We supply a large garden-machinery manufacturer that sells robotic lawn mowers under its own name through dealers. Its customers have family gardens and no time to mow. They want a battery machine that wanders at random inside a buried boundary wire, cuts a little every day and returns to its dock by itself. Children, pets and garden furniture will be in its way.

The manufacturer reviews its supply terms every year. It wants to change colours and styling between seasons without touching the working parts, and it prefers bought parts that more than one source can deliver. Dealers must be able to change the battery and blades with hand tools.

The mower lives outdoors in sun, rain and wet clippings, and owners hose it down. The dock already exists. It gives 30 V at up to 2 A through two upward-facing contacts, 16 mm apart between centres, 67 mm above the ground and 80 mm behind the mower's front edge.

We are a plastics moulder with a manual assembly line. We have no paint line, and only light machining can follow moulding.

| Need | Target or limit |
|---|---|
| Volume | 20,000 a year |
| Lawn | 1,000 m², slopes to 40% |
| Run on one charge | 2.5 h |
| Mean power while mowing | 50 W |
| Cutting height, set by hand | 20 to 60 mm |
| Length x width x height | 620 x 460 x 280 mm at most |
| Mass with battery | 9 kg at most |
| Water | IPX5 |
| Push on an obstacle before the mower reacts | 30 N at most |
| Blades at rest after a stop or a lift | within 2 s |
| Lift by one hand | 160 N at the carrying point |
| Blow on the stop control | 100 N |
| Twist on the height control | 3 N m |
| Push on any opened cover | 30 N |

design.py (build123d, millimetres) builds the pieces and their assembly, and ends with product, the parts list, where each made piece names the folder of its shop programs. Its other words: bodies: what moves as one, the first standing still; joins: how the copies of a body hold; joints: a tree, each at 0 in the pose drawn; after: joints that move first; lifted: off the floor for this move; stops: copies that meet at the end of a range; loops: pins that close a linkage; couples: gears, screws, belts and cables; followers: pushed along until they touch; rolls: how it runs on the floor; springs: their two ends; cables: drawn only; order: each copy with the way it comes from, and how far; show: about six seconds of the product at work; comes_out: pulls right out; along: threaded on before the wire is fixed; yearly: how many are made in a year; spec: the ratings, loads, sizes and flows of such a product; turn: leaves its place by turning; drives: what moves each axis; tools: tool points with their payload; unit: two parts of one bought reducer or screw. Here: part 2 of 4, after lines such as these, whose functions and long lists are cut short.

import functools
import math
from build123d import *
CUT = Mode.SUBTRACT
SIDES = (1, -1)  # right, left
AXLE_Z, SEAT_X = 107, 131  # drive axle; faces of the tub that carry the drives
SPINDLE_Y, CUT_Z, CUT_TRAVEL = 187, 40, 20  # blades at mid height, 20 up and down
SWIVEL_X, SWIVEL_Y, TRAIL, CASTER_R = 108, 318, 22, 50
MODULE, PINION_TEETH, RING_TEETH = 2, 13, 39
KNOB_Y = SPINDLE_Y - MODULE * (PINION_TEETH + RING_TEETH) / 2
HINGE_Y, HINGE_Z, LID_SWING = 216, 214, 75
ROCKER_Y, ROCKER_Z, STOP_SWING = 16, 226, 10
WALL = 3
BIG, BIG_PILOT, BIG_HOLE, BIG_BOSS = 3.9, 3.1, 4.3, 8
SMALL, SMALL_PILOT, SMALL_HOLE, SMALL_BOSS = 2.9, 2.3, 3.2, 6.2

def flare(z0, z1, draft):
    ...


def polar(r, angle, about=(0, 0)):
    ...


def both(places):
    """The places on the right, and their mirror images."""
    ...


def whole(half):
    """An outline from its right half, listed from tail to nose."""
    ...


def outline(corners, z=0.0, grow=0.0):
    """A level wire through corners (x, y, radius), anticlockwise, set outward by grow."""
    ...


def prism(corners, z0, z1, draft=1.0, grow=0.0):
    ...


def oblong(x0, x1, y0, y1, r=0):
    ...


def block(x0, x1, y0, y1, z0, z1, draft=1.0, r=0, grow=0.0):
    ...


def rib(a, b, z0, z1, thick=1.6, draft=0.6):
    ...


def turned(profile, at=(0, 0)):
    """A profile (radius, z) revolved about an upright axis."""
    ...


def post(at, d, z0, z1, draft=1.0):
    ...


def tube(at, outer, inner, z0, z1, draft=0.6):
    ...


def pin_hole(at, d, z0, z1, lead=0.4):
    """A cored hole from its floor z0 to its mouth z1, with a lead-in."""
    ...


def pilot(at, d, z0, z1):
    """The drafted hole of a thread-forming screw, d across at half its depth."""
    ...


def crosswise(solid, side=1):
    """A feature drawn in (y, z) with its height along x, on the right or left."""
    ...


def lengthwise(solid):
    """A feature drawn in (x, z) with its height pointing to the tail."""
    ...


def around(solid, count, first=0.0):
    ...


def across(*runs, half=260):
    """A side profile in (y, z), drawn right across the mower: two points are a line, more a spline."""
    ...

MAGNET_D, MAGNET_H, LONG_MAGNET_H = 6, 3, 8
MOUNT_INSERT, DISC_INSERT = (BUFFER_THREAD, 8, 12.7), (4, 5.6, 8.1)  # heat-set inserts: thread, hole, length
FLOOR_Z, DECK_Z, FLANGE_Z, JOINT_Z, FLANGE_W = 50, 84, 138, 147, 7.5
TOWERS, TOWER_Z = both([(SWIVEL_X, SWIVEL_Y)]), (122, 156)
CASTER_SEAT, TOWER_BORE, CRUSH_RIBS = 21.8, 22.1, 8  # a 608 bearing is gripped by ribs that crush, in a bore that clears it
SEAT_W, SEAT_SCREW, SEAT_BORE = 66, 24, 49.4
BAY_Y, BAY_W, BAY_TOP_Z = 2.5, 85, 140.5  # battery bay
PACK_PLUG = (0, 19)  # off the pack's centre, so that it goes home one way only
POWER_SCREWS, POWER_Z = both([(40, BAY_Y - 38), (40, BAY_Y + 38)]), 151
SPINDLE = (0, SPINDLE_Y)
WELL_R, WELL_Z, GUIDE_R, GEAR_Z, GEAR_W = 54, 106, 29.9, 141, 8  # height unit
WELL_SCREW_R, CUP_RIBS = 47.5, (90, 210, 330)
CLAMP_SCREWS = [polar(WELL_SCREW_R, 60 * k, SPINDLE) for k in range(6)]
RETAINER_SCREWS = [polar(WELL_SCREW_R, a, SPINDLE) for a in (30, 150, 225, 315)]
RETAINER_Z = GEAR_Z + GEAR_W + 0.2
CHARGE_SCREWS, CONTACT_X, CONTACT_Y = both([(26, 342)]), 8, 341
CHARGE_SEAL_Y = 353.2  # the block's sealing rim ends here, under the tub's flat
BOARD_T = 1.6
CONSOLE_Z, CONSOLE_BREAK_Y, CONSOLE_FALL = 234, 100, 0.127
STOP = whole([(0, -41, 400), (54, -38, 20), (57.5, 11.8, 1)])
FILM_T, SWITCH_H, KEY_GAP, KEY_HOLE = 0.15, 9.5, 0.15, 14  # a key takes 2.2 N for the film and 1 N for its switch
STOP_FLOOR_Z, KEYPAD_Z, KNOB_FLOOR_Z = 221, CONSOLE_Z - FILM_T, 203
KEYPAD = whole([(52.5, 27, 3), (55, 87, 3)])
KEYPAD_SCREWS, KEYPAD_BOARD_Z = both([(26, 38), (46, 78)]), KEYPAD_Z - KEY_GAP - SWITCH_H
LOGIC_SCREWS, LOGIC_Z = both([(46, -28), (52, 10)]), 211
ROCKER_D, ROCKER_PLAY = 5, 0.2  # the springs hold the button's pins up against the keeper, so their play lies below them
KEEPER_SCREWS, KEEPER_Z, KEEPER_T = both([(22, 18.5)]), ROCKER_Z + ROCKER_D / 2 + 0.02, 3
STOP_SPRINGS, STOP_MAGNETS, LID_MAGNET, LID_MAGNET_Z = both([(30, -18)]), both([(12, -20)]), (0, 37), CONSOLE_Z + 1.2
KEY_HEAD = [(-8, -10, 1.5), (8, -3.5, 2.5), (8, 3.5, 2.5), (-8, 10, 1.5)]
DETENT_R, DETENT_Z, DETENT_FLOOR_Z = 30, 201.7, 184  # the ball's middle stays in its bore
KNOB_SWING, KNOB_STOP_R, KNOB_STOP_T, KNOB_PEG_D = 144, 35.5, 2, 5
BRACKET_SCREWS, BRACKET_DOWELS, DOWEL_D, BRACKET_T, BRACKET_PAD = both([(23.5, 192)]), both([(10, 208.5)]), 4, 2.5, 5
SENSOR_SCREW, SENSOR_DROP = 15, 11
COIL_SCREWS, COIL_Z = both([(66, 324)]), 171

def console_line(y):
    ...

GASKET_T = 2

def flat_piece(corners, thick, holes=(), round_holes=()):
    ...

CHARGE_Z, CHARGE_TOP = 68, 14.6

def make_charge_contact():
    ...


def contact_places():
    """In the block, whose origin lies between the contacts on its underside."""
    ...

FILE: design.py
def make_charging_block():
    top, seat, screws = CHARGE_TOP, DECK_Z - CHARGE_Z, [(x, y - CONTACT_Y) for x, y in CHARGE_SCREWS]
    front = CHARGE_SEAL_Y - CONTACT_Y
    with BuildPart() as body:
        add(block(-33.5, 33.5, -25.5, 17.5, 0, top, 1.5, 3))
        fillet(body.faces().sort_by(Axis.Z)[0].edges(), 1.2)
        add(block(-31, 31, front, 25, top - 2.6, -1, 1.5, 2), mode=CUT)  # step between the two side rails
        room = block(-31, 31, -23, front - 3.2, 2.6, top + 1, 1.5, 1.5).cut(
            *(post(p, 12.4, top + 2, 0) for p in screws), block(-19, 19, -20.5, -7.5, 6.4, 0, r=2), *(block(-16, 16, s * 2.6, s * 6.6, 9, 0) for s in SIDES))
        add(room, mode=CUT)
        add([post(p, 7, seat, top - 1) for p in screws])
        add(block(-17, 17, -18.5, -9.5, 4, -1, r=1), mode=CUT)  # pocket for the dock's guide
        add([post(p, 8.2, seat - 4, -1) for p in screws] + [pin_hole(p, BIG_HOLE, 0, seat, 0) for p in screws], mode=CUT)
        add([block(x - 1.5, x + 1.5, y + t * 8 - 1.8, y + t * 8 + 1.8, 1.2, -1, r=1.2) for x, y in screws for t in SIDES], mode=CUT)
        add([place * make_charge_contact() for place in contact_places()], mode=CUT)
    return body.part


CHARGE_GASKET = (oblong(-34, 34, 315, CHARGE_SEAL_Y + 0.3, 3), oblong(-12, 12, CONTACT_Y + 3, CONTACT_Y + 6.2, 1.5), *(oblong(x - 3.8, x + 3.8, y - 3.8, y + 3.8, 3.7) for x, y in CHARGE_SCREWS))


def make_charge_gasket():
    return flat_piece(CHARGE_GASKET[0], GASKET_T, CHARGE_GASKET[1:])


# ---------------------------------------------------------------- battery, 7 in series of 2
CELL_D, CELL_L, CELL_PITCH, PACK_Z, HOLDER_RIM, HOLDER_DEEP, LINK_T = 18.4, 65, 20, 61, 4, 9, 0.2
PAIRS = [(-30, -20), (-10, -20), (10, -20), (30, -20), (30, 20), (10, 20), (-10, 20)]  # in their order along the string
CELLS = [(x, y + s * CELL_PITCH / 2, k % 2) for k, (x, y) in enumerate(PAIRS) for s in SIDES]
BMS_SCREWS = both([(CELL_PITCH, 0)])
HOLDER_HALF, TIE_FLOOR, LEDGE_T, PACK_FLOOR_T = 41.6, 2.5, 1.2, 1
TIES = [(-CELL_PITCH, s * CELL_PITCH) for s in SIDES]  # each holder's screws go into the posts of the other
PACK_FLOOR = oblong(-HOLDER_HALF, HOLDER_HALF, -HOLDER_HALF, HOLDER_HALF, 6)
PACK_FLOOR_HOLES = [*((p, SMALL_HOLE) for p in BMS_SCREWS), ((-30, 30), 17)]  # a finger draws the pack out by an empty socket
PAD_HOLES = [(p, 8) for p in BMS_SCREWS]
BMS_Z, PACK_LID_SEAT, PLUG_W, PLUG_GRIP, SOCKET_H = PACK_Z + CELL_L + HOLDER_RIM, BOARD_T + 2, 8, 7, 10
LINKS = {"Square link": (28, 28), "Long link": (8, 68), "End link": (8, 28)}


def make_cell_holder():
    """Half of the pack's case."""
    sockets, seam = [(x, y) for x in (-30, -10, 10, 30) for y in (-30, -10, 10, 30)], CELL_L / 2
    with BuildPart() as holder:
        add(prism(PACK_FLOOR, -HOLDER_RIM, seam, 0.6))
        add([prism(PACK_FLOOR, 0, -HOLDER_RIM - 1, 1, -1.8), prism(PACK_FLOOR, 1.6, seam + 1, 0.6, -1.5)], mode=CUT)
        add([post(p, 8.5, seam, 1, 0.55) for p in both(TIES)])
        add([post(p, 5.9, seam - TIE_FLOOR, -0.5, 0.55) for p in TIES] + [pin_hole(p, SMALL_HOLE, 0, seam, 0) for p in TIES], mode=CUT)
        add([post((-x, y), 5.7, seam - 10, -0.5, 0.55) for x, y in TIES] + [pilot((-x, y), SMALL_PILOT, seam - 8.5, seam) for x, y in TIES], mode=CUT)
        add([post(p, CELL_D + 2.6, HOLDER_DEEP, 1) for p in sockets])
        add([post(p, SMALL_BOSS, -HOLDER_RIM, 1) for p in BMS_SCREWS] + [post(p, 9, 5.5, 1) for p in BMS_SCREWS])
        add([post(p, CELL_D + 0.15, -0.5, HOLDER_DEEP + 1, 0.6) for p in sockets] + [pilot(p, SMALL_PILOT, 6, -HOLDER_RIM) for p in BMS_SCREWS], mode=CUT)
        add([block(-40.5, 40.5, -40.5, 40.5, -LEDGE_T, 0, r=4).cut(block(-35.5, 35.5, -35.5, 35.5, 1, -2, r=2)), block(-18, 18, -4, 4, -LEDGE_T, 0)])  # ledges that take every cell's weight off its links
    return holder.part


def make_pack_lid():
    """Covers the battery board, and bears on the roof of the bay."""
    top, (x, y), (u, v), half = BAY_TOP_Z - BMS_Z, PACK_PLUG, LATCH_WINDOW, PLUG_W / 2 + 0.5
    with BuildPart() as lid:
        add(prism(PACK_FLOOR, top, 0, 1, -0.2))
        chamfer(lid.faces().sort_by(Axis.Z)[-1].edges(), 0.8)
        add(prism(PACK_FLOOR, top - 1.6, -1, 1, -1.8), mode=CUT)
        add([post(p, 8.6, BOARD_T, top - 1) for p in BMS_SCREWS])
        add([post(p, 5.9, PACK_LID_SEAT, top + 1) for p in BMS_SCREWS] + [pin_hole(p, SMALL_HOLE, 0, top, 0) for p in BMS_SCREWS], mode=CUT)
        add(block(x - half, x + half, y - half, y + half, top + 1, top - 2, 2, 1), mode=CUT)
        add(block(u - 5.5, u + 5.5, v - 6, v + 6, top + 1, top - 2, 2, 1), mode=CUT)
    return lid.part


def make_pack_floor():
    return flat_piece(PACK_FLOOR, PACK_FLOOR_T, round_holes=PACK_FLOOR_HOLES)


def make_pack_plug():
    half, high = PLUG_W / 2, POWER_Z - SOCKET_H + PLUG_GRIP - BMS_Z - BOARD_T
    with BuildPart() as plug:
        add(block(-half, half, -half, half, 0, high, 0, 0.8))
        chamfer(plug.faces().sort_by(Axis.Z)[-1].edges(), 0.6)
    return plug.part


def make_pack_socket():
    half = PLUG_W / 2 + 0.05
    with BuildPart() as socket:
        add(block(-half, half, -half, half, 0, SOCKET_H, 0, 0.8, 1.8))
        add([block(-half, half, -half, half, SOCKET_H - PLUG_GRIP - 0.5, SOCKET_H, 0, 0.8), block(-half, half, -half, half, SOCKET_H - 2, SOCKET_H, 32, 0.8)], mode=CUT)
    return socket.part


def link_outline(name):
    w, l = LINKS[name]
    return oblong(-w / 2, w / 2, -l / 2, l / 2, 2)


def make_square_link():
    return flat_piece(link_outline("Square link"), LINK_T)


def make_long_link():
    return flat_piece(link_outline("Long link"), LINK_T)


def make_end_link():
    return flat_piece(link_outline("End link"), LINK_T)


# ---------------------------------------------------------------- circuit boards: width, length, screw holes
def about(places, centre):
    return [(x - centre[0], y - centre[1]) for x, y in places]


POWER_AT, LOGIC_AT, KEYPAD_AT, COIL_AT = (0, BAY_Y), (0, -9), (0, 58), (0, 324)
BOARDS = {"Power board": (124, 140, about(POWER_SCREWS, POWER_AT)), "Logic board": (116, 62, about(LOGIC_SCREWS, LOGIC_AT)),
          "Keypad board": (102, 52, about(KEYPAD_SCREWS, KEYPAD_AT)), "Coil board": (164, 24, about(COIL_SCREWS, COIL_AT)),
          "Shell sensor board": (40, 26, both([(SENSOR_SCREW, 0)])), "Battery board": (78, 56, BMS_SCREWS)}
BOARD_R = 3
# Sockets and wire pads, in each board's own x and y
POWER_SOCKETS = {"charge": (17, 47), "logic": (0, -47), "right": (54, -10), "left": (-54, -10), "blade": (-54, 22)}
LOGIC_SOCKETS = {"power": (0, -25), "keypad": (-14, 25), "rear shell": (-36, 25), "coils": (14, 25), "front shell": (36, 25)}
KEYPAD_SOCKET, COIL_SOCKET, SENSOR_SOCKET, COIL_X = (0, 2), (27, 0), (0, -8), 52
LIFT_SENSORS = both([(79.5, SWIVEL_Y - COIL_AT[1])])
TAP_SOCKET, TAP_PITCH, CELLS_SOCKET, CELLS_PITCH = (-12, -21.5), 2, (12, -19.5), 3  # the six taps; the string's two ends
LATCH_WINDOW = (CELLS_SOCKET[0], CELLS_SOCKET[1] - 4)  # in the pack's lid, over that socket


def board(name, ports=()):
    w, l, holes = BOARDS[name]
    with BuildPart() as blank:
        with BuildSketch():
            RectangleRounded(w, l, BOARD_R)
            with Locations(*holes):
                Circle(SMALL_HOLE / 2, mode=CUT)
            for place, d in ports:
                with Locations(place):
                    Circle(d / 2, mode=CUT)
        extrude(amount=BOARD_T)
    return blank.part


def make_power_board():
    return board("Power board")


def make_logic_board():
    return board("Logic board")


def make_keypad_board():
    return board("Keypad board")


def make_coil_board():
    return board("Coil board")


def make_shell_sensor_board():
    return board("Shell sensor board")


def make_battery_board():
    return board("Battery board", [((CELLS_SOCKET[0], CELLS_SOCKET[1] - 4.32), 3)])  # for the peg of the Micro-Fit socket


# ---------------------------------------------------------------- lid, STOP, knob and key
CROWN_R, CROWN_Y, CROWN_Z, LID_WALL = 1250, 5, 246, 2.3
LID = whole([(57.3, 12.8, 1), (61.5, 95, 900), (53, 224, 42), (0, 228, 200)])
PIN_D, PIN_L, ARM_X, LUG_X = 4, 65, (18, 27), (28.6, 33)
ARM_T, EYE_R = 2.4, 5.2
HOOK_Y, HOOK_Z, HOOK_W, HOOK_GRIP = 19, 239.4, 14, 1.2  # STOP draws the hook back by twice its grip
LID_RIB, LID_RIBS = 7.4, [(8, HOOK_Y + 2), *((x, 28) for x in ARM_X)]  # depth under the crown; place and start of each
STOP_EDGE_Z, STOP_SPRING_TOP, STOP_POST_Z = 232, 241, 228.1


def crowned(corners, depth, edge):
    """A cap of that outline under the crown that lid and STOP share, or the room that deep under it."""
    arc = Edge.make_three_point_arc(*((CROWN_R * math.sin(a), CROWN_Y, CROWN_Z - depth - CROWN_R * (1 - math.cos(a))) for a in (0, 0.1, 0.2)))
    ends = Wire.make_polygon([arc @ 1, ((arc @ 1).X, CROWN_Y, 190), (0, CROWN_Y, 190), arc @ 0], close=False)
    dome = Solid.revolve(Face(Wire([arc, *ends.edges()])), 360, Axis((0, CROWN_Y, 0), (0, 0, 1))).rotate(Axis((0, CROWN_Y, 0), (0, 0, 1)), -90)
    return Solid.make_loft([outline(corners, 200 - depth, 0.7 - depth), outline(corners, 250, -0.3 - depth)], ruled=True) & dome


def softened(cap, radius):
    """Rounds the top edge, but for the straight one along which lid and STOP meet."""
    tops = [f for f in cap.faces() if f.bounding_box().min.Z > 215]
    edges = [e for f in tops for e in f.edges() if sum(e.is_same(o) for g in tops for o in g.edges()) == 1]
    return cap.fillet(radius, [e for e in edges if not (9 < e.bounding_box().min.Y and e.bounding_box().max.Y < 16)])


def under_lid():
    return across([(0, CONSOLE_Z + 0.6), (CONSOLE_BREAK_Y, CONSOLE_Z + 0.6)], [(240, console_line(240) + 0.6), (240, 180)], [(0, 180), (0, 181)], half=90)


def square_ended(corners):
    return [(x, y, r if r > 1 else 0) for x, y, r in corners]


def lid_gaps():
    """In the lid's rear wall, for the hook and the arms of the STOP button."""
    return [block(-12, 12, 0, 17, CROWN_Z - LID_WALL, 230), *(block(s * 27, s * 40, 0, 17, CROWN_Z - LID_WALL - 2, 230) for s in SIDES)]


def make_lid():
    shape = square_ended(LID)
    arm = [(HINGE_Y - EYE_R, HINGE_Z - EYE_R, 4.6), (HINGE_Y + EYE_R, HINGE_Z - EYE_R, 4.6), (HINGE_Y + EYE_R + 0.2, HINGE_Z), (HINGE_Y + 10, 221), (HINGE_Y + 10, 229), (HINGE_Y - 40, 236), (HINGE_Y - 40, 226), (HINGE_Y - 6.5, 217)]
    catch = [(HOOK_Y + 0.6, HOOK_Z - 4), (HOOK_Y + 3.2, HOOK_Z - 4), (HOOK_Y + 3.4, 245), (HOOK_Y + 0.8, 245), (HOOK_Y + 0.8, HOOK_Z - 0.1), (HOOK_Y - HOOK_GRIP, HOOK_Z - 0.1), (HOOK_Y - HOOK_GRIP, HOOK_Z - 0.9)]
    with BuildPart() as lid:
        add(softened(crowned(shape, 0, 0), 3))
        add(softened(crowned(shape, LID_WALL, 0), 1), mode=CUT)
        add(under_lid(), mode=CUT)
        add(lid_gaps(), mode=CUT)
        under = crowned(shape, 1.2, 0)
        add([crosswise(prism(arm, x - 2, x + 2, 0), s) & block(s * (x - ARM_T / 2), s * (x + ARM_T / 2), 170, 230, 205, 240, 0.6) & under for x in ARM_X for s in SIDES])
        add(crosswise(prism(catch, -10, 10, 0)) & block(-8.9, 8.9, 10, 30, HOOK_Z - 5, CROWN_Z, 0.6))
        spine = under.cut(crowned(oblong(-45, 45, -10, 245), LID_RIB, 0))
        add([block(s * x - 0.55, s * x + 0.55, y, 230, 215, 247, 0.55) & spine for x, y in LID_RIBS for s in SIDES])
        add(crosswise(pin_hole((HINGE_Y, HINGE_Z), PIN_D + 0.2, -30, 30, 0)), mode=CUT)
        # Post of the magnet that tells the keypad board that the lid is shut
        add(post(LID_MAGNET, 9.2, LID_MAGNET_Z, 244.5))
        add([pin_hole(LID_MAGNET, MAGNET_D + 0.06, LID_MAGNET_Z + MAGNET_H + 0.3, LID_MAGNET_Z), post(LID_MAGNET, 4.6, 243, LID_MAGNET_Z)], mode=CUT)
    return lid.part


def make_hinge_bracket():
    """Each lug runs back to its screw as a gusset, which takes the push on the open lid."""
    z, rear, front = KNOB_FLOOR_Z, BRACKET_SCREWS[0][1] - 7, HINGE_Y + 6.9
    lug = [(rear + 3, z + 1), (HINGE_Y + 4.6, z + 1), (HINGE_Y + 4.3, HINGE_Z + 4.3, 4), (HINGE_Y - 4.3, HINGE_Z + 4.3, 4), (rear + 3.3, z + 8, 2)]
    with BuildPart() as bracket:
        add(prism(whole([(14, 199, 3), (17, rear, 3), (33.2, rear, 3), (33.2, front, 2)]), z + BRACKET_T, z, 2))
        add(crosswise(prism([(front - 2, z), (front + flare(0, BRACKET_T, 7.5), z), (front, z + BRACKET_T), (front - 2, z + BRACKET_T)], -30, 30, 0)))  # the open lid's skirt lies flat on this face
        add([crosswise(prism(lug, 25, 36, 0), s) & block(s * LUG_X[0], s * (LUG_X[1] - 0.3), 180, 230, 220, z, 0.6) for s in SIDES])
        add([block(x * 0.8, x * 1.25, y - 4.6, y + 4.6, z + BRACKET_PAD, z + 1, r=2) for x, y in BRACKET_SCREWS])
        add([pin_hole(p, BIG_HOLE, z - 1, z + BRACKET_PAD, 0) for p in BRACKET_SCREWS] + [pin_hole(p, DOWEL_D, z + BRACKET_T, z, 0) for p in BRACKET_DOWELS], mode=CUT)
        add(crosswise(pin_hole((HINGE_Y, HINGE_Z), PIN_D - 0.04, -35, 35, 0)), mode=CUT)
    return bracket.part


LID_SPRING_X, LID_SPRING_FOOT, LID_SPRING_TIP = 15.7, (HINGE_Y - 13, KNOB_FLOOR_Z + BRACKET_T + 0.5), (HINGE_Y - 19, 228.2)


def make_lid_spring():
    def wire(a, b):
        a, b = Vector(a), Vector(b)
        return Solid.make_cylinder(0.5, (b - a).length, Plane(a, z_dir=b - a))

    with BuildPart() as spring:
        for s in SIDES:
            add(crosswise(tube((HINGE_Y, HINGE_Z), 7, 4.6, 5, 16.3, 0), s))
            add(wire((s * 5.6, HINGE_Y + 1.5, HINGE_Z - 2.5), (s * 5.6, *LID_SPRING_FOOT)))
            add(wire((s * LID_SPRING_X, HINGE_Y + 1.7, HINGE_Z + 2.3), (s * LID_SPRING_X, *LID_SPRING_TIP)))
        add(wire((-6.3, *LID_SPRING_FOOT), (6.3, *LID_SPRING_FOOT)))
    return spring.part


def make_stop_button():
    shape = square_ended(STOP)
    toe = [(11, ROCKER_Z - 3), (ROCKER_Y + 2, ROCKER_Z - 3), (ROCKER_Y + 4, STOP_FLOOR_Z + 0.02), (ROCKER_Y + 6.5, STOP_FLOOR_Z + 0.02), (ROCKER_Y + 6.5, ROCKER_Z + 1), (ROCKER_Y + 2, ROCKER_Z + 3.5), (11, ROCKER_Z + 6)]
    brace = [(10, ROCKER_Z - 2), (10, 244), (0, 244), (4, STOP_EDGE_Z - 2)]  # ties each arm to the cap
    hook = [(11, HOOK_Z), (HOOK_Y, HOOK_Z), (HOOK_Y, HOOK_Z + 0.8), (HOOK_Y - 2.2, HOOK_Z + 3.4), (11, HOOK_Z + 3.6)]
    with BuildPart() as stop:
        add(softened(crowned(shape, 0, 0), 5))
        add(softened(crowned(shape, LID_WALL, 0), 2.7), mode=CUT)
        add(block(-70, 70, -50, 20, STOP_EDGE_Z, 190, 0), mode=CUT)
        add(crosswise(prism(hook, -HOOK_W / 2, HOOK_W / 2, 0)))
        for s in SIDES:
            for x in (34.5, 41.5):
                blade = Solid.make_loft([outline(oblong(s * x - half, s * x + half, 11.5, 30), z) for z, half in ((ROCKER_Z - 6, 1.4), (ROCKER_Z, 1.5), (ROCKER_Z + 6, 1.4))], ruled=True)
                add([crosswise(prism(toe, x - 2, x + 2, 0), s) & blade, block(s * x - 1.5, s * x + 1.5, 9.7, 11.7, ROCKER_Z - 3, STOP_EDGE_Z + 1)])
                add(crosswise(prism(brace, x - 2, x + 2, 0), s) & rib((s * x, -1), (s * x, 11), ROCKER_Z - 3, 245, 1.1))
            add(crosswise(pin_hole((ROCKER_Y, ROCKER_Z), ROCKER_D, 27.6, 41, 0), s))
        # Pegs of the springs, and the posts that carry the magnets and end the stroke
        add([tube(p, 6.8, 3.6, STOP_SPRING_TOP - 4, 244) for p in STOP_SPRINGS] + [rib((x - 5, y), (x + 5, y), STOP_SPRING_TOP, 244, 1.4) for x, y in STOP_SPRINGS])
        for p in STOP_MAGNETS:
            add(post(p, 9.2, STOP_POST_Z, 244.5))
            add([pilot(p, MAGNET_D + 0.12, STOP_POST_Z + LONG_MAGNET_H + 0.3, STOP_POST_Z), post(p, 4.6, 243, STOP_POST_Z)], mode=CUT)
    return stop.part


def make_stop_keeper():
    with BuildPart() as keeper:
        with BuildSketch(Plane.XY.offset(KEEPER_Z)):
            with Locations((0, 18)):
                RectangleRounded(64, 9.6, 2)
        extrude(amount=KEEPER_T, taper=2)
        add(block(-HOOK_W / 2 - 1, HOOK_W / 2 + 1, 10, HOOK_Y + 0.5, KEEPER_Z, KEEPER_Z + KEEPER_T + 1, 2, 1), mode=CUT)  # passes the hook
        with Locations(*((x, y, KEEPER_Z) for x, y in KEEPER_SCREWS)):
            Hole(SMALL_HOLE / 2)
    return keeper.part


STOP_COIL, STOP_WIRE, DETENT_COIL, DETENT_WIRE, DETENT_SPRING_TOP = 9, 0.7, 5.6, 0.7, DETENT_Z - 2.15
DETENT_BALL, NOTCH_FLANK = 6, 30


def make_stop_spring():
    return coil(STOP_COIL, STOP_WIRE, STOP_SPRING_TOP - STOP_FLOOR_Z)


def make_detent_spring():
    return coil(DETENT_COIL, DETENT_WIRE, DETENT_SPRING_TOP - DETENT_FLOOR_Z)


def make_keypad_film():
    return flat_piece(KEYPAD, FILM_T)


KNOB_R, KNOB_TOP_Z, KNOB_GRIP_Z, KNOB_WALL, KNOB_ANGLE, KNOB_STEP = 42, 217, 227, 2.2, -42, 36
KNOB_GRIP = [(-36, -13, 3), (-14, -14, 50), (14, -9, 50), (46, -17, 0), (46, 9, 0), (14, 16, 50), (-14, 11, 50), (-36, 13, 3)]
SHAFT_FLAT, SHAFT_END_D, SHAFT_END_Z, KNOB_SCREW_Z, CAP_D = 8, 11, 212, 215.2, 15


def flatted(d, across_flats, z0, z1, draft=0.55):
    return post((0, 0), d, z0, z1, draft) & block(-across_flats / 2, across_flats / 2, -d, d, z0, z1, draft)


def knob_body(depth=0.0):
    z = KNOB_FLOOR_Z + 1.2
    disc = post((0, 0), 2 * (KNOB_R - 0.4 - depth), KNOB_TOP_Z - depth, z - depth, 2)
    grip = prism(KNOB_GRIP, KNOB_GRIP_Z - depth, KNOB_TOP_Z - 4, 10, -2 - depth) & post((0, 0), 2 * (KNOB_R - 3.5 - depth), KNOB_GRIP_Z + 1, KNOB_TOP_Z - 4, 8)
    if not depth:
        disc, grip = (s.fillet(1.5, s.faces().sort_by(Axis.Z)[-1].edges()) for s in (disc, grip))
    return disc.fuse(grip.rotate(Axis.Z, KNOB_ANGLE))

def make_height_knob():
    hub_z, track_z = KNOB_FLOOR_Z + 0.2, KNOB_FLOOR_Z + 0.8
    apex, run = DETENT_Z + DETENT_BALL / 2 / math.cos(math.radians(NOTCH_FLANK)) + 0.02, 2 / math.tan(math.radians(NOTCH_FLANK))
    notch = crosswise(prism([(-run, apex - 2), (run, apex - 2), (0, apex)], DETENT_R - 3, DETENT_R + 3, 0))
    steps = [KNOB_STEP * k for k in range(-4, 5)]
    with BuildPart() as knob:
        add(knob_body())
        track = tube((0, 0), 2 * DETENT_R + 2.4, 2 * DETENT_R - 2.4, track_z, KNOB_GRIP_Z)
        hub = turned([(0, hub_z), (9.3, hub_z), (9.8, KNOB_GRIP_Z), (0, KNOB_GRIP_Z)])
        end_stop = rib((0, DETENT_R + 3.2), (0, KNOB_R), KNOB_FLOOR_Z + 1, KNOB_TOP_Z, KNOB_STOP_T)  # meets a peg of the chassis each way
        add(knob_body(KNOB_WALL).cut(track, hub, end_stop), mode=CUT)
        add([pin_hole((0, 0), 18.6, hub_z, hub_z + 1, 0), track & pin_hole((0, 0), 2 * KNOB_R, track_z, track_z + 1, 0)])
        add([notch.rotate(Axis.Z, a) for a in steps], mode=CUT)
        add([flatted(SHAFT_END_D + 0.1, SHAFT_FLAT + 0.1, SHAFT_END_Z, hub_z - 1), pin_hole((0, 0), BIG_HOLE, SHAFT_END_Z - 1, KNOB_GRIP_Z, 0)], mode=CUT)
        add(turned([(0, KNOB_SCREW_Z), (6.8, KNOB_SCREW_Z), (6.9, KNOB_GRIP_Z - 4), (CAP_D / 2, KNOB_GRIP_Z - 4), (CAP_D / 2, KNOB_GRIP_Z), (0, KNOB_GRIP_Z)]), mode=CUT)
        add([rib(polar(35.5, a - 90), polar(39.5, a - 90), KNOB_TOP_Z - 0.4, KNOB_TOP_Z + 0.1, 1) for a in steps if a != KNOB_STEP], mode=CUT)  # height scale
    return knob.part


def make_knob_cap():
    r = CAP_D / 2 + 0.25  # soft, and squeezed into the knob
    with BuildPart() as cap:
        add(turned([(0, 0), (r - 0.5, 0), (r, -0.5), (r, -3.4), (r - 0.5, -4), (r - 1.9, -4), (r - 2, -1.6), (0, -1.6)]))
    return cap.part


def make_safety_key():
    with BuildPart() as key:
        add(prism(KEY_HEAD, 2.6, 0, 2, -0.1))
        add(lengthwise(prism([(-7.5, 1), (7.5, 1), (7, 5.5, 1.5), (-7, 7.6, 1.5)], -3, 3, 0)) & block(-9, 9, -1.2, 1.2, 9, 0, 2))
        add(post((0, 0), 8.8, -12, 0.5, 0.6))
        add([pilot((0, 0), MAGNET_D + 0.12, -12 + LONG_MAGNET_H, -12), post((0, 0), 4.4, 0, -12)], mode=CUT)
    return key.part


# ---------------------------------------------------------------- drive wheels
# The drive's pieces have z along the axle, outward from the seat on the tub.
HOUSING_L, AXLE_D, AXLE_FLAT = 18, 12, 10
AXLE_SEAT, SEAL_Z = 27.92, 12.5  # bored for a 6001 bearing; shoulder of the shaft seal
GEARBOX_D, GEARBOX_L, GEARBOX_RATIO, FLANGE_D, FLANGE_T, WHEEL_MOTOR_L = 32, 38, 169, 44, 4, 42
GEARBOX_SCREWS = [polar(19, 90 * k) for k in range(4)]
SEAT_SCREWS = [(s * SEAT_SCREW, t * SEAT_SCREW) for s in SIDES for t in SIDES]
WHEEL_IN, WHEEL_OUT, HUB_END = 20, 50, 31.9
DRIVER_Z, DRIVER_D, DRIVER_AF, SHAFT_SHOULDER, WASHER_T = 18.5, 26, 17, 32, 2
TREAD_R, RIM_R, RIM_BORE, RIM_END, LUGS = 101.5, 96.3, 93.4, 47.6, 16
FACE_Z, DISH_Z, FACE_WALL, DISH_R, FIN_PITCH = 51, 43.5, 2.2, (66, 78), 5
TONGUE = [(-90, -57, 0), (34, -25, 14), (41, 0, 60), (34, 25, 14), (-90, 57, 0)]
PANEL = [(-72, -27, 7), (23, -15, 5), (23, 15, 5), (-72, 27, 7), (-77, 0, 100)]


def drive_place(side, z=0.0):
    return Plane((side * (SEAT_X + z), 0, AXLE_Z), x_dir=(0, 1, 0), z_dir=(side, 0, 0)).location


def make_motor_housing():
    half = SEAT_W / 2
    with BuildPart() as housing:
        add(block(-half, half, -half, half, HOUSING_L, 0, 1, 6, -0.3))
        add(block(-half, half, -half, half, WALL, HOUSING_L + 1, 1, 6, -2.9), mode=CUT)
        add([post((0, 0), 34.6, HOUSING_L, 1), *(post(p, SMALL_BOSS + 0.4, 12, 1) for p in GEARBOX_SCREWS)])
        add(around(rib((15.5, 0), (31.5, 0), 10, 1, 1.8), 4))
        add(turned([(FLANGE_D / 2 + 0.3, 1), (FLANGE_D / 2 + 0.4, -5), (SEAT_BORE / 2 - 0.7, -5), (SEAT_BORE / 2 - 0.15, -4.2), (SEAT_BORE / 2 - 0.1, 1)]))
        add(turned([(0, -1), (10.05, -1), (10.05, 2.4), (12.4, 2.4), (12.4, WALL), (AXLE_SEAT / 2, WALL), (AXLE_SEAT / 2, SEAL_Z - 0.4), (AXLE_SEAT / 2 + 0.4, SEAL_Z), (14.95, SEAL_Z), (15, HOUSING_L - 0.5), (15.4, HOUSING_L), (0, HOUSING_L)]), mode=CUT)
        add([pilot(p, SMALL_PILOT, 10, 0) for p in GEARBOX_SCREWS] + [pin_hole(p, BIG_HOLE, -1, WALL, 0) for p in SEAT_SCREWS], mode=CUT)
    return housing.part


def make_gearbox_case():
    r = GEARBOX_D / 2
    with BuildPart() as case:
        add(turned([(4, -GEARBOX_L), (r, -GEARBOX_L), (r, -FLANGE_T), (FLANGE_D / 2, -FLANGE_T), (FLANGE_D / 2, 0), (10, 0), (10, 1.6), (9.6, 2), (AXLE_D / 2 + 0.03, 2),
                    (AXLE_D / 2 + 0.03, -9), (r - 3, -9), (r - 3, 2 - GEARBOX_L), (4, 2 - GEARBOX_L)]))
        with Locations(*GEARBOX_SCREWS):
            Hole(SMALL_HOLE / 2)
    return case.part


def make_gearbox_output():
    r, end = AXLE_D / 2, SHAFT_SHOULDER
    with BuildPart() as shaft:
        add(turned([(0, -24), (3.1, -24), (3.1, 2.1 - GEARBOX_L), (12.5, 2.1 - GEARBOX_L), (12.5, -9.1), (r, -9.1), (r, end - 0.3), (r - 0.3, end), (4, end), (4, 44.3), (3.3, 45), (0, 45)]))
        add([block(s * AXLE_FLAT / 2, s * 8, -8, 8, DRIVER_Z, end, 0) for s in SIDES], mode=CUT)
    return shaft.part


def make_gearbox_sun():
    with BuildPart() as sun:
        add(pin_hole((0, 0), 6, 2.2 - GEARBOX_L, 10 - GEARBOX_L, 0))
        add(flatted(3.04, 2.54, -GEARBOX_L, 11 - GEARBOX_L, 0), mode=CUT)
    return sun.part


def make_wheel_motor_stator():
    r, z0, z1 = GEARBOX_D / 2, -GEARBOX_L - WHEEL_MOTOR_L, -GEARBOX_L
    with BuildPart() as stator:
        add(turned([(0, z0), (r - 1, z0), (r, z0 + 1), (r, z1 - 0.5), (r - 0.5, z1), (1.53, z1), (1.53, z1 - 5), (7.4, z1 - 5), (7.4, z0 + 9), (1.53, z0 + 9), (1.53, z0 + 3), (0, z0 + 3)]))
    return stator.part


def make_wheel_motor_rotor():
    z0, z1 = -GEARBOX_L - WHEEL_MOTOR_L, -GEARBOX_L
    with BuildPart() as rotor:
        add(turned([(0, z0 + 3.5), (1.5, z0 + 3.5), (1.5, z0 + 9.1), (7, z0 + 9.1), (7, z1 - 5.1), (1.5, z1 - 5.1), (1.5, z1 + 10), (0, z1 + 10)]))
        add([block(s * 1.25, s * 2, -2, 2, z1 + 2.2, z1 + 11, 0) for s in SIDES], mode=CUT)
    return rotor.part


def make_shaft_seal():
    with BuildPart() as seal:
        add(turned([(AXLE_D / 2, 0), (AXLE_D / 2, 2), (7.5, 3.5), (7.5, 5), (15.15, 5), (15.15, 0), (13.2, 0), (13.2, 3.6), (9, 3.6), (8, 0)]))
    return seal.part


def hexagon(across_flats):
    return [polar(across_flats / math.sqrt(3), 60 * k) for k in range(6)]


def driver_bore(z0, z1):
    return flatted(AXLE_D + 0.06, AXLE_FLAT + 0.06, z0, z1, 0)


def make_wheel_driver():
    """Takes the torque from the shaft's flats, and spreads it over the wheel's hexagon."""
    with BuildPart() as driver:
        add([pin_hole((0, 0), DRIVER_D, DRIVER_Z, WHEEL_IN, 0), prism(hexagon(DRIVER_AF), WHEEL_IN, HUB_END, 0)])
        add(driver_bore(DRIVER_Z - 1, HUB_END + 1), mode=CUT)
    return driver.part


def make_drive_wheel():
    bead = [(RIM_BORE, RIM_END - 7.2), (RIM_BORE + 0.6, RIM_END - 6), (RIM_BORE + 0.6, RIM_END - 4.6), (RIM_BORE, RIM_END - 3.4)]
    with BuildPart() as wheel:
        add(turned([(0, WHEEL_IN), (RIM_R + 0.3, WHEEL_IN), (RIM_R, RIM_END), (RIM_BORE + 0.5, RIM_END), (RIM_BORE + 0.05, RIM_END - 0.8), *bead[::-1], (RIM_BORE - 0.3, WHEEL_IN + WALL),
                    (12.6, WHEEL_IN + WALL), (12.4, HUB_END), (0, HUB_END)]))
        add([tube((0, 0), 50, 46.4, 36, WHEEL_IN + 1), tube((0, 0), 124, 120.4, 36, WHEEL_IN + 1)])  # ribs
        add(around(rib((11.5, 0), (RIM_BORE + 1, 0), HUB_END - 0.5, WHEEL_IN + 1, 1.8), 12, 15))
        add(prism(hexagon(DRIVER_AF + 0.1), HUB_END + 1, WHEEL_IN - 1, 0.55), mode=CUT)
    return wheel.part


def make_tyre():
    middle = (WHEEL_IN + WHEEL_OUT) / 2

    def lug(z0, z1):
        return Solid.make_loft([outline([(TREAD_R - 2, -3.4, 0), (AXLE_Z, -2.2, 0.8), (AXLE_Z, 2.2, 0.8), (TREAD_R - 2, 3.4, 0)], z, -flare(z, middle, 1)) for z in (z0, middle, z1)], ruled=True)

    with BuildPart() as tyre:
        add(turned([(RIM_R + 0.3, WHEEL_IN), (TREAD_R - 1.2, WHEEL_IN), (TREAD_R - 0.4, WHEEL_IN + 1), (TREAD_R, middle), (TREAD_R - 0.4, WHEEL_OUT - 1), (TREAD_R - 1.2, WHEEL_OUT), (RIM_R + 0.1, WHEEL_OUT), (RIM_R, RIM_END)]))
        add(around(lug(WHEEL_OUT - 19, WHEEL_OUT - 0.6), LUGS) + around(lug(WHEEL_IN + 0.6, WHEEL_IN + 19), LUGS, 180 / LUGS))
    return tyre.part


def dish(depth=0.0):
    """The horseshoe recess in the wheel cover, or that much more all round."""
    inner, outer = DISH_R
    bowl = turned([(0, DISH_Z - depth), (inner + depth * 0.3, DISH_Z - depth), (outer + depth * 0.3 + 1.6, FACE_Z + 1 - depth), (outer + depth * 0.3 + 1.7, FACE_Z + 2), (0, FACE_Z + 2)])
    return bowl.cut(prism(TONGUE, FACE_Z + 3, DISH_Z - 4, 24, -2.5 - depth * 1.1))


def cover_notches():
    """Three notches in the rim, each over a barb."""
    return around(block(RIM_BORE - 0.25, RIM_R + 1, -4, 4, RIM_END - 5.8, FACE_Z + 1, 0.6), 3, 180)


def make_wheel_cover():
    r = RIM_BORE - 0.1
    barb = [(r - 1, RIM_END - 7.8), (r - 0.4, RIM_END - 7.8), (r + 0.55, RIM_END - 5.8), (r + 0.55, RIM_END - 4.8), (r - 1, RIM_END - 3)]
    with BuildPart() as cover:
        add(turned([(0, FACE_Z), (92, FACE_Z), (RIM_R - 1.2, FACE_Z - 0.7), (RIM_R - 0.4, FACE_Z - 1.6), (RIM_R - 0.38, RIM_END), (r, RIM_END), (r - 0.1, RIM_END - 7),
                    (r - 0.6, RIM_END - 8), (r - 1.8, RIM_END - 8), (r - 2.2, FACE_Z - FACE_WALL), (0, FACE_Z - FACE_WALL)]))
        add(dish(FACE_WALL) & pin_hole((0, 0), 180, 30, FACE_Z - 1, 0))
        fins = [rib(polar(36, a), polar(DISH_R[0] - 0.5, a), DISH_Z + 1, DISH_Z - 0.5, 1, 12) for a in range(-135, 136, FIN_PITCH)]
        add(dish().cut(*fins), mode=CUT)
        add(prism(PANEL, FACE_Z - 0.8, FACE_Z + 1, 12, 0.7).cut(prism(PANEL, FACE_Z + 2, FACE_Z - 1, 12, -1.2)), mode=CUT)
        add(cover_notches(), mode=CUT)
        add(around(lengthwise(prism(barb, -3.6, 3.6, 0)), 3, 180))
    return cover.part


# ---------------------------------------------------------------- casters
CASTER_DROP = 8  # when the mower is lifted, each stem slides down in its bearings with its magnet
ROD_D, ROD_BEND, ROD_OFFSET, ROD_BRIDGE_Z, ROD_TOP_Z = 7.94, 10, 35, 109, TOWER_Z[1] + CASTER_DROP  # 5/16 inch bright bar
CASTER_HALF, CASTER_BEARING_Z, CASTER_RIM_R, TYRE_HALF = 22, 12, 44, 16.5
ROD_PATH = [(-CASTER_HALF, -TRAIL, CASTER_R), (ROD_OFFSET, -TRAIL, CASTER_R), (ROD_OFFSET, 0, ROD_BRIDGE_Z), (0, 0, ROD_BRIDGE_Z), (0, 0, ROD_TOP_Z)]
LOCK_T, BEARING_W, CROSS_PIN_D, CROSS_PIN_L = 1, 7, 2, 12
ROD_TAP, ROD_TAP_DEEP, ROD_CORE, ROD_DRILL_DEEP = 4, 9, 3.3, 12
CROSS_PINS = [(0, 0, TOWER_Z[0] - CROSS_PIN_D / 2), (CASTER_BEARING_Z + BEARING_W + CROSS_PIN_D / 2, -TRAIL, CASTER_R)]  # bear on the inner rings
LIFT_WASHER_T, LIFT_MAGNET_H = 5, 5  # the thick washer keeps a dropped caster's magnet from clinging to the bearing


def make_caster_rod():
    points = [Vector(p) for p in ROD_PATH]
    edges, last = [], points[0]
    for a, corner, b in zip(points, points[1:], points[2:]):
        u, v = (a - corner).normalized(), (b - corner).normalized()
        edges += [Edge.make_line(last, corner + u * ROD_BEND), Edge.make_three_point_arc(corner + u * ROD_BEND, corner + (u + v) * ROD_BEND * (1 - math.sqrt(0.5)), last := corner + v * ROD_BEND)]
    with BuildPart() as rod:
        with BuildSketch(Plane(points[0], z_dir=(1, 0, 0))):
            Circle(ROD_D / 2)
        sweep(path=Wire([*edges, Edge.make_line(last, points[-1])]))
        chamfer([e for f in rod.faces().filter_by(GeomType.PLANE) for e in f.edges()], 0.5)
        add([lengthwise(pin_hole((x, z), CROSS_PIN_D, -y - ROD_D, -y + ROD_D, 0)) for x, y, z in CROSS_PINS], mode=CUT)
        tip, end = ROD_TOP_Z - ROD_DRILL_DEEP, ROD_TOP_Z - ROD_TAP_DEEP
        add(turned([(0, tip), (ROD_CORE / 2, tip + 1), (ROD_CORE / 2, end), (ROD_TAP / 2, end), (ROD_TAP / 2, ROD_TOP_Z), (0, ROD_TOP_Z)]), mode=CUT)
    return rod.part


def make_caster_half():
    r, z = CASTER_RIM_R, CASTER_BEARING_Z
    with BuildPart() as half:
        add(turned([(9.7, 0), (12, 0), (12.2, z - 1.5), (13.4, z - 0.5), (13.6, CASTER_HALF - 2.5), (30, CASTER_HALF - 3.3), (r - 2.9, TYRE_HALF + 0.4), (r - 2.4, 0), (r - 0.15, 0), (r + 0.15, TYRE_HALF), (r + 2.5, TYRE_HALF),
                    (r + 2.48, TYRE_HALF + 1.2), (r - 1.5, TYRE_HALF + 3), (30, CASTER_HALF - 0.8), (13.5, CASTER_HALF), (11.4, CASTER_HALF), (CASTER_SEAT / 2 + 0.055, CASTER_HALF - 1), (CASTER_SEAT / 2 - 0.03, z), (9.5, z)]))
        web = lengthwise(prism([(11.5, 1), (r - 1.5, 1), (r - 1.5, TYRE_HALF + 1.5), (30, CASTER_HALF - 2), (12.2, CASTER_HALF - 1.5), (12.2, z - 1), (11.5, z - 1)], -2, 2, 0))
        add(around(rib((11, 0), (r, 0), 0, CASTER_HALF, 1.3) & web, 6))
        add(around(rib((r - 6, 0), (r - 2.55, 0), -2.5, TYRE_HALF + 1.2, 1.2).fuse(rib((r - 5, 0), (r - 1.5, 0), 0, TYRE_HALF + 1.2, 1.2)), 3, 20))  # tongues that centre the other half
    return half.part


def make_caster_tyre():
    r = CASTER_RIM_R
    with BuildPart() as tyre:
        with BuildSketch(Plane.XZ):
            with BuildLine():
                ThreePointArc((CASTER_R - 2, -TYRE_HALF), (CASTER_R, 0), (CASTER_R - 2, TYRE_HALF))
                Polyline((CASTER_R - 2, TYRE_HALF), (r - 0.5, TYRE_HALF), (r - 0.8, 0), (r - 0.5, -TYRE_HALF), (CASTER_R - 2, -TYRE_HALF))
            make_face()
        revolve(axis=Axis.Z)
        add(around(block(CASTER_R - 2.6, CASTER_R + 1, -0.8, 0.8, -TYRE_HALF - 1, TYRE_HALF + 1, 0), 20, 9), mode=CUT)
    return tyre.part


def make_lock_washer():
    with BuildPart() as washer:
        add(turned([(ROD_D / 2, 0), (6, 0), (7.5, LOCK_T - 0.3), (7.5, LOCK_T), (5.8, 0.4), (ROD_D / 2, LOCK_T)]))
    return washer.part


# ---------------------------------------------------------------- cutter
# The blades, disc, hub and guard have z = 0 at the underside of the blades; the cup has it at its foot, which stands on the guard.
BLADE_PIVOT_R, BLADE_REACH, BLADE_HEEL, BLADE_W, BLADE_T, BLADE_HOLE, BLADE_BEVEL = 53, 37, 8, 15, 0.8, 5.7, 20
BLADE_OUTLINE, BLADE_LAND = oblong(-BLADE_HEEL, BLADE_REACH, -BLADE_W / 2, BLADE_W / 2, 0.5), 0.05
DISC_R, DISC_Z, DISC_HUB_Z, HUB_Z, HUB_R, HUB_T, SPIGOT_D, NECK_D = 61, 1.2, 3.8, 6.8, 20, 7, 16, 12
DISC_SCREWS = [polar(15, 90 * k) for k in range(4)]
SET_SCREW_ANGLE, SET_SCREW_Z = 45, HUB_Z + HUB_T / 2
GUARD_Z, GUARD_T, GUARD_R, GUARD_EDGE_Z = 16.5, 2.5, 103, 3
GUARD_UNDERSIDE = [(88, GUARD_Z), (96, GUARD_Z - 3.5), (GUARD_R - 2.7, GUARD_EDGE_Z)]
GUARD = whole([(0, -66, 300), (112, -84, 0), (112, 53, 0), (62, 60, 40), (0, 82, 60)])
CUP_Z = GUARD_Z + GUARD_T
CUP_R, CUP_H, CUP_FLOOR, RAMP_R, RAMP_T, RIB_R, RIB_Z = 26, 112, 13, 29.6, 3.2, 32, (27, 62, 100)
RING_SWING = KNOB_SWING * PINION_TEETH / RING_TEETH
LEAD, RAMP_SPAN, FORK_ANGLE, FORK_W = 360 * CUT_TRAVEL / RING_SWING, (1, 116), 59.5, 6  # three starts
FORK_Z = GEAR_Z + GEAR_W / 2 - CUT_Z - CUP_Z
BLADE_MOTOR_D, BLADE_MOTOR_L, SPINDLE_D = 42, 66, 8
MOTOR_SCREWS, GUARD_SCREWS = [polar(16, 90 * k) for k in range(4)], [polar(15.5, 45 + 90 * k) for k in range(4)]
GUARD_SINK, GUARD_BORE = 3, NECK_D + 3  # the guard's screws lie sunk in it
MOTOR_Z, MOTOR_BEARINGS = CUP_Z + CUP_FLOOR, (1, BLADE_MOTOR_L - 12)
HUB_TOP_Z = MOTOR_Z + MOTOR_BEARINGS[0]  # the hub's neck stops on the inner ring of the motor's bearing


def make_blade():
    run = BLADE_T / math.tan(math.radians(BLADE_BEVEL))
    with BuildPart() as blade:
        with BuildSketch():
            add(Face(outline(BLADE_OUTLINE)))
            Circle(BLADE_HOLE / 2, mode=CUT)
        extrude(amount=BLADE_T)
        add([crosswise(prism([(s * BLADE_W / 2, BLADE_LAND), (s * (BLADE_W / 2 + 1), 1), (s * (BLADE_W / 2 - run), BLADE_T + BLADE_LAND)][::s], -20, 50, 0)) for s in SIDES], mode=CUT)
    return blade.part


# The shoulder screw of a blade, from tip to head; its shoulder is at z = 0.
BLADE_SCREW = [(0, -6), (1.5, -6), (2, -5.5), (2, -1.1), (1.55, -1.1), (1.55, 0), (2.7, 0), (2.7, 1.25), (4.2, 1.25), (4.2, 3.2), (3.6, 3.8), (0, 3.8)]
BLADE_SOCKET, BLADE_SOCKET_DEEP = 2.5, 1.8


def make_blade_screw():
    with BuildPart() as screw:
        add(turned(BLADE_SCREW))
        with BuildSketch(Plane.XY.offset(BLADE_SCREW[-1][1])):
            RegularPolygon(BLADE_SOCKET / 2, 6, major_radius=False)
        extrude(amount=-BLADE_SOCKET_DEEP, mode=CUT)
    return screw.part


def make_blade_disc():
    pivots, (thread, insert_hole, insert_length) = [polar(BLADE_PIVOT_R, 90 * k) for k in range(4)], DISC_INSERT
    with BuildPart() as disc:
        add(turned([(SPIGOT_D / 2 + 0.05, DISC_HUB_Z), (26, DISC_HUB_Z), (27.2, 4.6), (28.5, 8), (31, 8), (46, DISC_Z), (DISC_R - 1.5, DISC_Z), (DISC_R, DISC_Z + 1.5), (DISC_R + 0.2, 9), (DISC_R - 2, 9), (DISC_R - 2.3, DISC_Z + 2.6),
                    (46.6, DISC_Z + 2.6), (31.6, 10.6), (26.6, 10.6), (25, HUB_Z), (SPIGOT_D / 2 + 0.05, HUB_Z)]))
        add([post(p, 12.6, DISC_Z + insert_length + 2.8, DISC_Z + 1) for p in pivots])
        add([pilot(p, insert_hole, DISC_Z + insert_length + 1, DISC_Z) for p in pivots] + [pin_hole(p, 4.4, 0, HUB_Z, 0) for p in DISC_SCREWS], mode=CUT)
    return disc.part


def make_blade_hub():
    top = HUB_Z + HUB_T
    with BuildPart() as hub:
        add(turned([(0, DISC_HUB_Z), (SPIGOT_D / 2 - 0.5, DISC_HUB_Z), (SPIGOT_D / 2, DISC_HUB_Z + 0.5), (SPIGOT_D / 2, HUB_Z), (HUB_R, HUB_Z), (HUB_R, top), (NECK_D / 2, top), (NECK_D / 2, HUB_TOP_Z - 0.5), (NECK_D / 2 - 0.5, HUB_TOP_Z), (0, HUB_TOP_Z)]))
        add([pin_hole((0, 0), SPINDLE_D, 0, HUB_TOP_Z, 0), *(pin_hole(p, 4, 0, top, 0) for p in DISC_SCREWS)], mode=CUT)
        add(crosswise(pin_hole((0, SET_SCREW_Z), 4, 0, HUB_R + 1, 0)).rotate(Axis.Z, SET_SCREW_ANGLE), mode=CUT)
    return hub.part


def make_blade_guard():
    top = GUARD_Z + GUARD_T
    with BuildPart() as guard:
        add(turned([(GUARD_BORE / 2, GUARD_Z), *GUARD_UNDERSIDE, (GUARD_R, GUARD_EDGE_Z), (GUARD_R - 0.05, GUARD_EDGE_Z + 1.5), (98, GUARD_Z - 1.7), (88.5, top), (GUARD_BORE / 2, top)]))
        add(prism(GUARD, top + 1, 0, 1.5), mode=Mode.INTERSECT)
        add([post(p, 8.8, top + GUARD_SINK, top - 1) for p in GUARD_SCREWS])
        add([post(p, 5.9, GUARD_Z + GUARD_SINK, GUARD_Z - 1) for p in GUARD_SCREWS] + [pin_hole(p, SMALL_HOLE, GUARD_Z, top + GUARD_SINK, 0) for p in GUARD_SCREWS], mode=CUT)
    return guard.part


def helical(r0, r1, below, above, a0, a1):
    """A stretch of the cup's thread from angle a0 to a1: a rectangle swept along its helix."""
    z = FORK_Z + LEAD * (a0 - FORK_ANGLE) / 360
    section = Face(Wire.make_polygon([(r0, 0, z - below), (r1, 0, z - below), (r1, 0, z + above), (r0, 0, z + above)]))
    return Solid.sweep(section, Edge.make_helix(LEAD, LEAD * (a1 - a0) / 360, CUP_R, (0, 0, z)), is_frenet=True).rotate(Axis.Z, a0)


def cup_rib(out=0.0, back=0.0):
    """A guide rib. It leans a little, as the mould's halves each form one of its flanks."""
    rows = [(RIB_Z[0], RIB_R - 0.72, -0.9, 1.25), (RIB_Z[1], RIB_R - 0.37, -1.25, 1.6), (RIB_Z[2], RIB_R, -1.62, 1.23)]
    return Solid.make_loft([outline(oblong(CUP_R - 2.5, r + out, y0 - back, y1), z) for z, r, y0, y1 in rows], ruled=True)


def under_ramps():
    return around(helical(20, 40, 140, 0, *RAMP_SPAN), 3, CUP_RIBS[0]) + around(cup_rib(7, 3), 3, CUP_RIBS[0])


def make_motor_cup():
    with BuildPart() as cup:
        # The wall is drafted away from the thread, up and down.
        add(turned([(0, 1.2), (CUP_R - 1.45, 1.2), (CUP_R - 0.05, CUP_H), (0, CUP_H)]))
        add(tube((0, 0), 2 * CUP_R, 2 * CUP_R - 3, CUP_H, 55, 0.7).cut(*under_ramps()))
        add(around(helical(CUP_R - 1.5, RAMP_R, RAMP_T / 2, RAMP_T / 2, *RAMP_SPAN), 3, CUP_RIBS[0]))
        add(around(cup_rib(), 3, CUP_RIBS[0]))
        add(post((0, 0), 44.6, CUP_FLOOR, CUP_H + 1, 0.7), mode=CUT)
        add(post((0, 0), 44.6, CUP_FLOOR - WALL, 0, 1), mode=CUT)
        add([post(p, SMALL_BOSS + 0.8, GUARD_SINK, CUP_FLOOR - 1) for p in GUARD_SCREWS])
        add([pilot(p, SMALL_PILOT, GUARD_SINK + 8, GUARD_SINK) for p in GUARD_SCREWS] + [pin_hole(p, 3.3, 5, CUP_FLOOR, 0) for p in MOTOR_SCREWS] + [pin_hole((0, 0), 22.1, 5, CUP_FLOOR)], mode=CUT)
        add(tube((0, 0), 39.9, 35.9, CUP_FLOOR - 1.15, CUP_FLOOR + 0.1), mode=CUT)  # groove of the motor's seal
        add(block(20, 27.5, -5, 5, 88, CUP_H + 1, 3).rotate(Axis.Z, CUP_RIBS[1] + 25), mode=CUT)  # way of the motor's lead
    return cup.part


def make_blade_motor_stator():
    r, (low, high) = BLADE_MOTOR_D / 2, MOTOR_BEARINGS
    with BuildPart() as stator:
        add(turned([(7, -2), (10.6, -2), (11, -1.6), (11, 0), (r - 0.5, 0), (r, 0.5), (r, BLADE_MOTOR_L - 1), (r - 1, BLADE_MOTOR_L), (0, BLADE_MOTOR_L), (0, high + 9), (9.5, high + 9), (9.5, high + 7), (11, high + 7), (11, high),
                    (10.4, high), (10.4, low + 7), (11, low + 7), (11, low), (7, low)]))
        add([pin_hole(p, 3, 7, 0, 0) for p in MOTOR_SCREWS], mode=CUT)
    return stator.part


def make_blade_motor_rotor():
    r, (low, high), end = SPINDLE_D / 2 - 0.005, MOTOR_BEARINGS, DISC_HUB_Z + 0.5 - MOTOR_Z
    with BuildPart() as rotor:
        add(turned([(0, end), (r - 0.5, end), (r, end + 0.5), (r, low + 7), (5.5, low + 7), (5.5, low + 10), (10, low + 10), (10, high - 3), (5.5, high - 3), (5.5, high), (r, high), (r, high + 7), (0, high + 7)]))
        add(block(r - 0.7, 6, -5, 5, SET_SCREW_Z - MOTOR_Z - 2.2, SET_SCREW_Z - MOTOR_Z + 2.2, 0).rotate(Axis.Z, SET_SCREW_ANGLE), mode=CUT)
    return rotor.part


def gear_outline(teeth, shift, z, backlash=0.3):
    """Involute teeth of 20 degrees, the first pointing along x."""
    pitch, alpha = MODULE * teeth / 2, math.radians(20)
    base, tip, root = pitch * math.cos(alpha), pitch + MODULE * (1 + shift), pitch - MODULE * (1.25 - shift)
    involute = lambda r: math.tan(a := math.acos(min(base / r, 1))) - a
    half = lambda r: math.degrees((MODULE * (math.pi / 2 + 2 * shift * math.tan(alpha)) - backlash / 2) / (2 * pitch) + involute(pitch) - involute(r))
    radii, edges = [root + (tip - root) * k / 5 for k in range(6)], []
    for a in (360 * k / teeth for k in range(teeth)):
        up, down = [(*polar(r, a - half(r)), z) for r in radii], [(*polar(r, a + half(r)), z) for r in reversed(radii)]
        edges += [Edge.make_spline([Vector(p) for p in up]), Edge.make_line(up[-1], down[0]), Edge.make_spline([Vector(p) for p in down]), Edge.make_line(down[-1], (*polar(root, a + 360 / teeth - half(root)), z))]
    return Face(Wire(edges))


SHIFT, RING_BORE, RING_COLLAR, STOP_TAB = 0.3, 65, 70, 5


def sector(r0, r1, a0, a1):
    return prism([polar(r0, a0), polar(r1, a0), polar(r1, a1), polar(r0, a1)], GEAR_Z, GEAR_Z + GEAR_W, 0)


def fork(start):
    """A lug of the ring, before the way of the cup's thread is cut from it."""
    return sector(26.9, 34, start, start + FORK_W)


def make_height_ring():
    top, lift = GEAR_Z + GEAR_W, Location((0, 0, CUT_Z + CUP_Z))
    lower = fork(FORK_ANGLE + 0.5).cut(lift * helical(25, 35, RAMP_T / 2 + 0.15, 20, 45, 75))
    upper = fork(FORK_ANGLE - 0.5 - FORK_W).cut(lift * helical(25, 35, 20, RAMP_T / 2 + 0.15, 45, 75))
    with BuildPart() as ring:
        extrude(gear_outline(RING_TEETH, -SHIFT, GEAR_Z).rotate(Axis.Z, 90), GEAR_W, dir=(0, 0, 1))
        add(turned([(0, top), (RING_COLLAR / 2, top), (RING_COLLAR / 2 - 0.06, top + 3), (RING_COLLAR / 2 - 0.6, top + 4), (0, top + 4)]))
        add(sector(35, 49, 90 - STOP_TAB, 90 + STOP_TAB) & pin_hole((0, 0), 100, GEAR_Z, GEAR_Z + 3, 0))  # keeps the lugs on the thread while the knob is off
        add(post((0, 0), RING_BORE, GEAR_Z - 1, top + 5, 0.6), mode=CUT)
        add(around(lower, 3, CUP_RIBS[0]) + around(upper, 3, CUP_RIBS[0]))
    return ring.part


def make_height_pinion():
    top = GEAR_Z + GEAR_W
    with BuildPart() as pinion:
        extrude(gear_outline(PINION_TEETH, SHIFT, GEAR_Z).rotate(Axis.Z, 90), GEAR_W, dir=(0, 0, 1))
        add(turned([(0, top), (8.4, top), (7.87, KNOB_FLOOR_Z - 0.6), (7.3, KNOB_FLOOR_Z), (0, KNOB_FLOOR_Z)]))
        add(around(rib((6, 0), (10.2, 0), KNOB_FLOOR_Z - WALL - 8.3, top - 1, 1.6), 4))  # bear under the journal
        add(flatted(SHAFT_END_D, SHAFT_FLAT, SHAFT_END_Z, KNOB_FLOOR_Z))
        add([turned([(0, GEAR_Z), (5.6, GEAR_Z), (5.1, GEAR_Z + 0.6), (4.5, KNOB_FLOOR_Z - 4), (0, KNOB_FLOOR_Z - 4)]), pilot((0, 0), BIG_PILOT, KNOB_FLOOR_Z - 1.5, SHAFT_END_Z)], mode=CUT)
        add(tube((0, 0), 19, 15.4, GEAR_Z + 5, GEAR_Z - 0.1, -1), mode=CUT)
    return pinion.part


def make_ring_retainer():
    screws = about(RETAINER_SCREWS, SPINDLE)
    with BuildPart() as retainer:
        with BuildSketch(Plane.XY.offset(RETAINER_Z)):
            Circle(41.5)
            for x, y in screws:
                SlotCenterPoint((x * 0.9, y * 0.9), (x, y), 11)
            Circle(RING_COLLAR / 2 + 0.25, mode=CUT)
            with Locations(*screws):
                Circle(BIG_HOLE / 2, mode=CUT)
            with Locations((0, KNOB_Y - SPINDLE_Y)):
                Circle(MODULE * (PINION_TEETH / 2 + 1 + SHIFT) + 3, mode=CUT)
        extrude(amount=WALL)
    return retainer.part


BELLOWS_FLANGE, BEAD_R, BEAD_H = 1.5, (20.3, 22.3), 4.5  # the lower lip's bead stands inside the cup's foot, where the guard traps it


def folds(inner, outer, z0, z1, count, thick, blunt=0.3):
    """The zigzag of a bellows from z0 to z1, blunt at its turns: its outer side going up, and its inner side coming down."""
    rise = (z1 - z0) / (2 * count)
    half = blunt * rise / (outer - inner)
    line = [(inner, z0), *((outer - blunt if k % 2 else inner + blunt, z0 + rise * k + s * half) for k in range(1, 2 * count) for s in (-1, 1)), (inner, z1)]
    return [(r + thick, z) for r, z in line], line[::-1]


def make_bellows():
    z0, z1 = CUT_Z + CUP_Z, WELL_Z
    up, down = folds(33.2, 39, z0 + 3, z1 - 4, 5, 1.5)  # 68 long when straight, 60 at the lowest cut
    with BuildPart() as bellows:
        add(turned([(BEAD_R[0], z0), (34.7, z0), *up, (34.7, z1 - BELLOWS_FLANGE), (43.4, z1 - BELLOWS_FLANGE), (43.4, z1), (33.2, z1), *down, (33.2, z0 + BELLOWS_FLANGE),
                    (BEAD_R[1], z0 + BELLOWS_FLANGE), (BEAD_R[1], z0 + BEAD_H - 1), (BEAD_R[1] - 0.8, z0 + BEAD_H), (BEAD_R[0], z0 + BEAD_H)]))
    return bellows.part


def make_bellows_clamp():
    with BuildPart() as clamp:
        add(turned([(41, WELL_Z - 3.8), (52.4, WELL_Z - 3.8), (52.5, WELL_Z), (44, WELL_Z), (43.9, WELL_Z - 1.2), (41, WELL_Z - 1.2)]))
        with Locations(*((x, y, WELL_Z) for x, y in about(CLAMP_SCREWS, SPINDLE))):
            Hole(SMALL_HOLE / 2)
    return clamp.part


# ---------------------------------------------------------------- standard parts
def screw(d, length, head, high, pointed=False, socket=0.0):
    tip = [(0.1 * d, -length), (d / 2, 0.8 * d - length)] if pointed else [(0.38 * d, -length), (d / 2, 0.12 * d - length)]
    crown = [(head / 2, 0.15 * high), (0.43 * head, 0.5 * high), (0.24 * head, high)] if socket else [(head / 2, 0.55 * high), (0.33 * head, high)]
    with BuildPart() as part:
        add(turned([(0, -length), *tip, (d / 2, 0), (head / 2, 0), *crown, (0, high)]))
        with BuildSketch(Plane.XY.offset(high)):
            if socket:
                RegularPolygon(socket / 2, 6, major_radius=False)
            else:
                Rectangle(0.5 * head, 0.12 * head)
                Rectangle(0.12 * head, 0.5 * head)
        extrude(amount=-0.6 * high, mode=CUT)
    return part.part


@functools.cache
def tapping(d, length):
    return screw(d, length, 1.9 * d, 0.83 * d, pointed=True)


def coil(outer, wire, length):
    with BuildPart() as spring:
        with BuildSketch():
            Circle(outer / 2)
            Circle(outer / 2 - wire, mode=CUT)
        extrude(amount=length)
    return spring.part
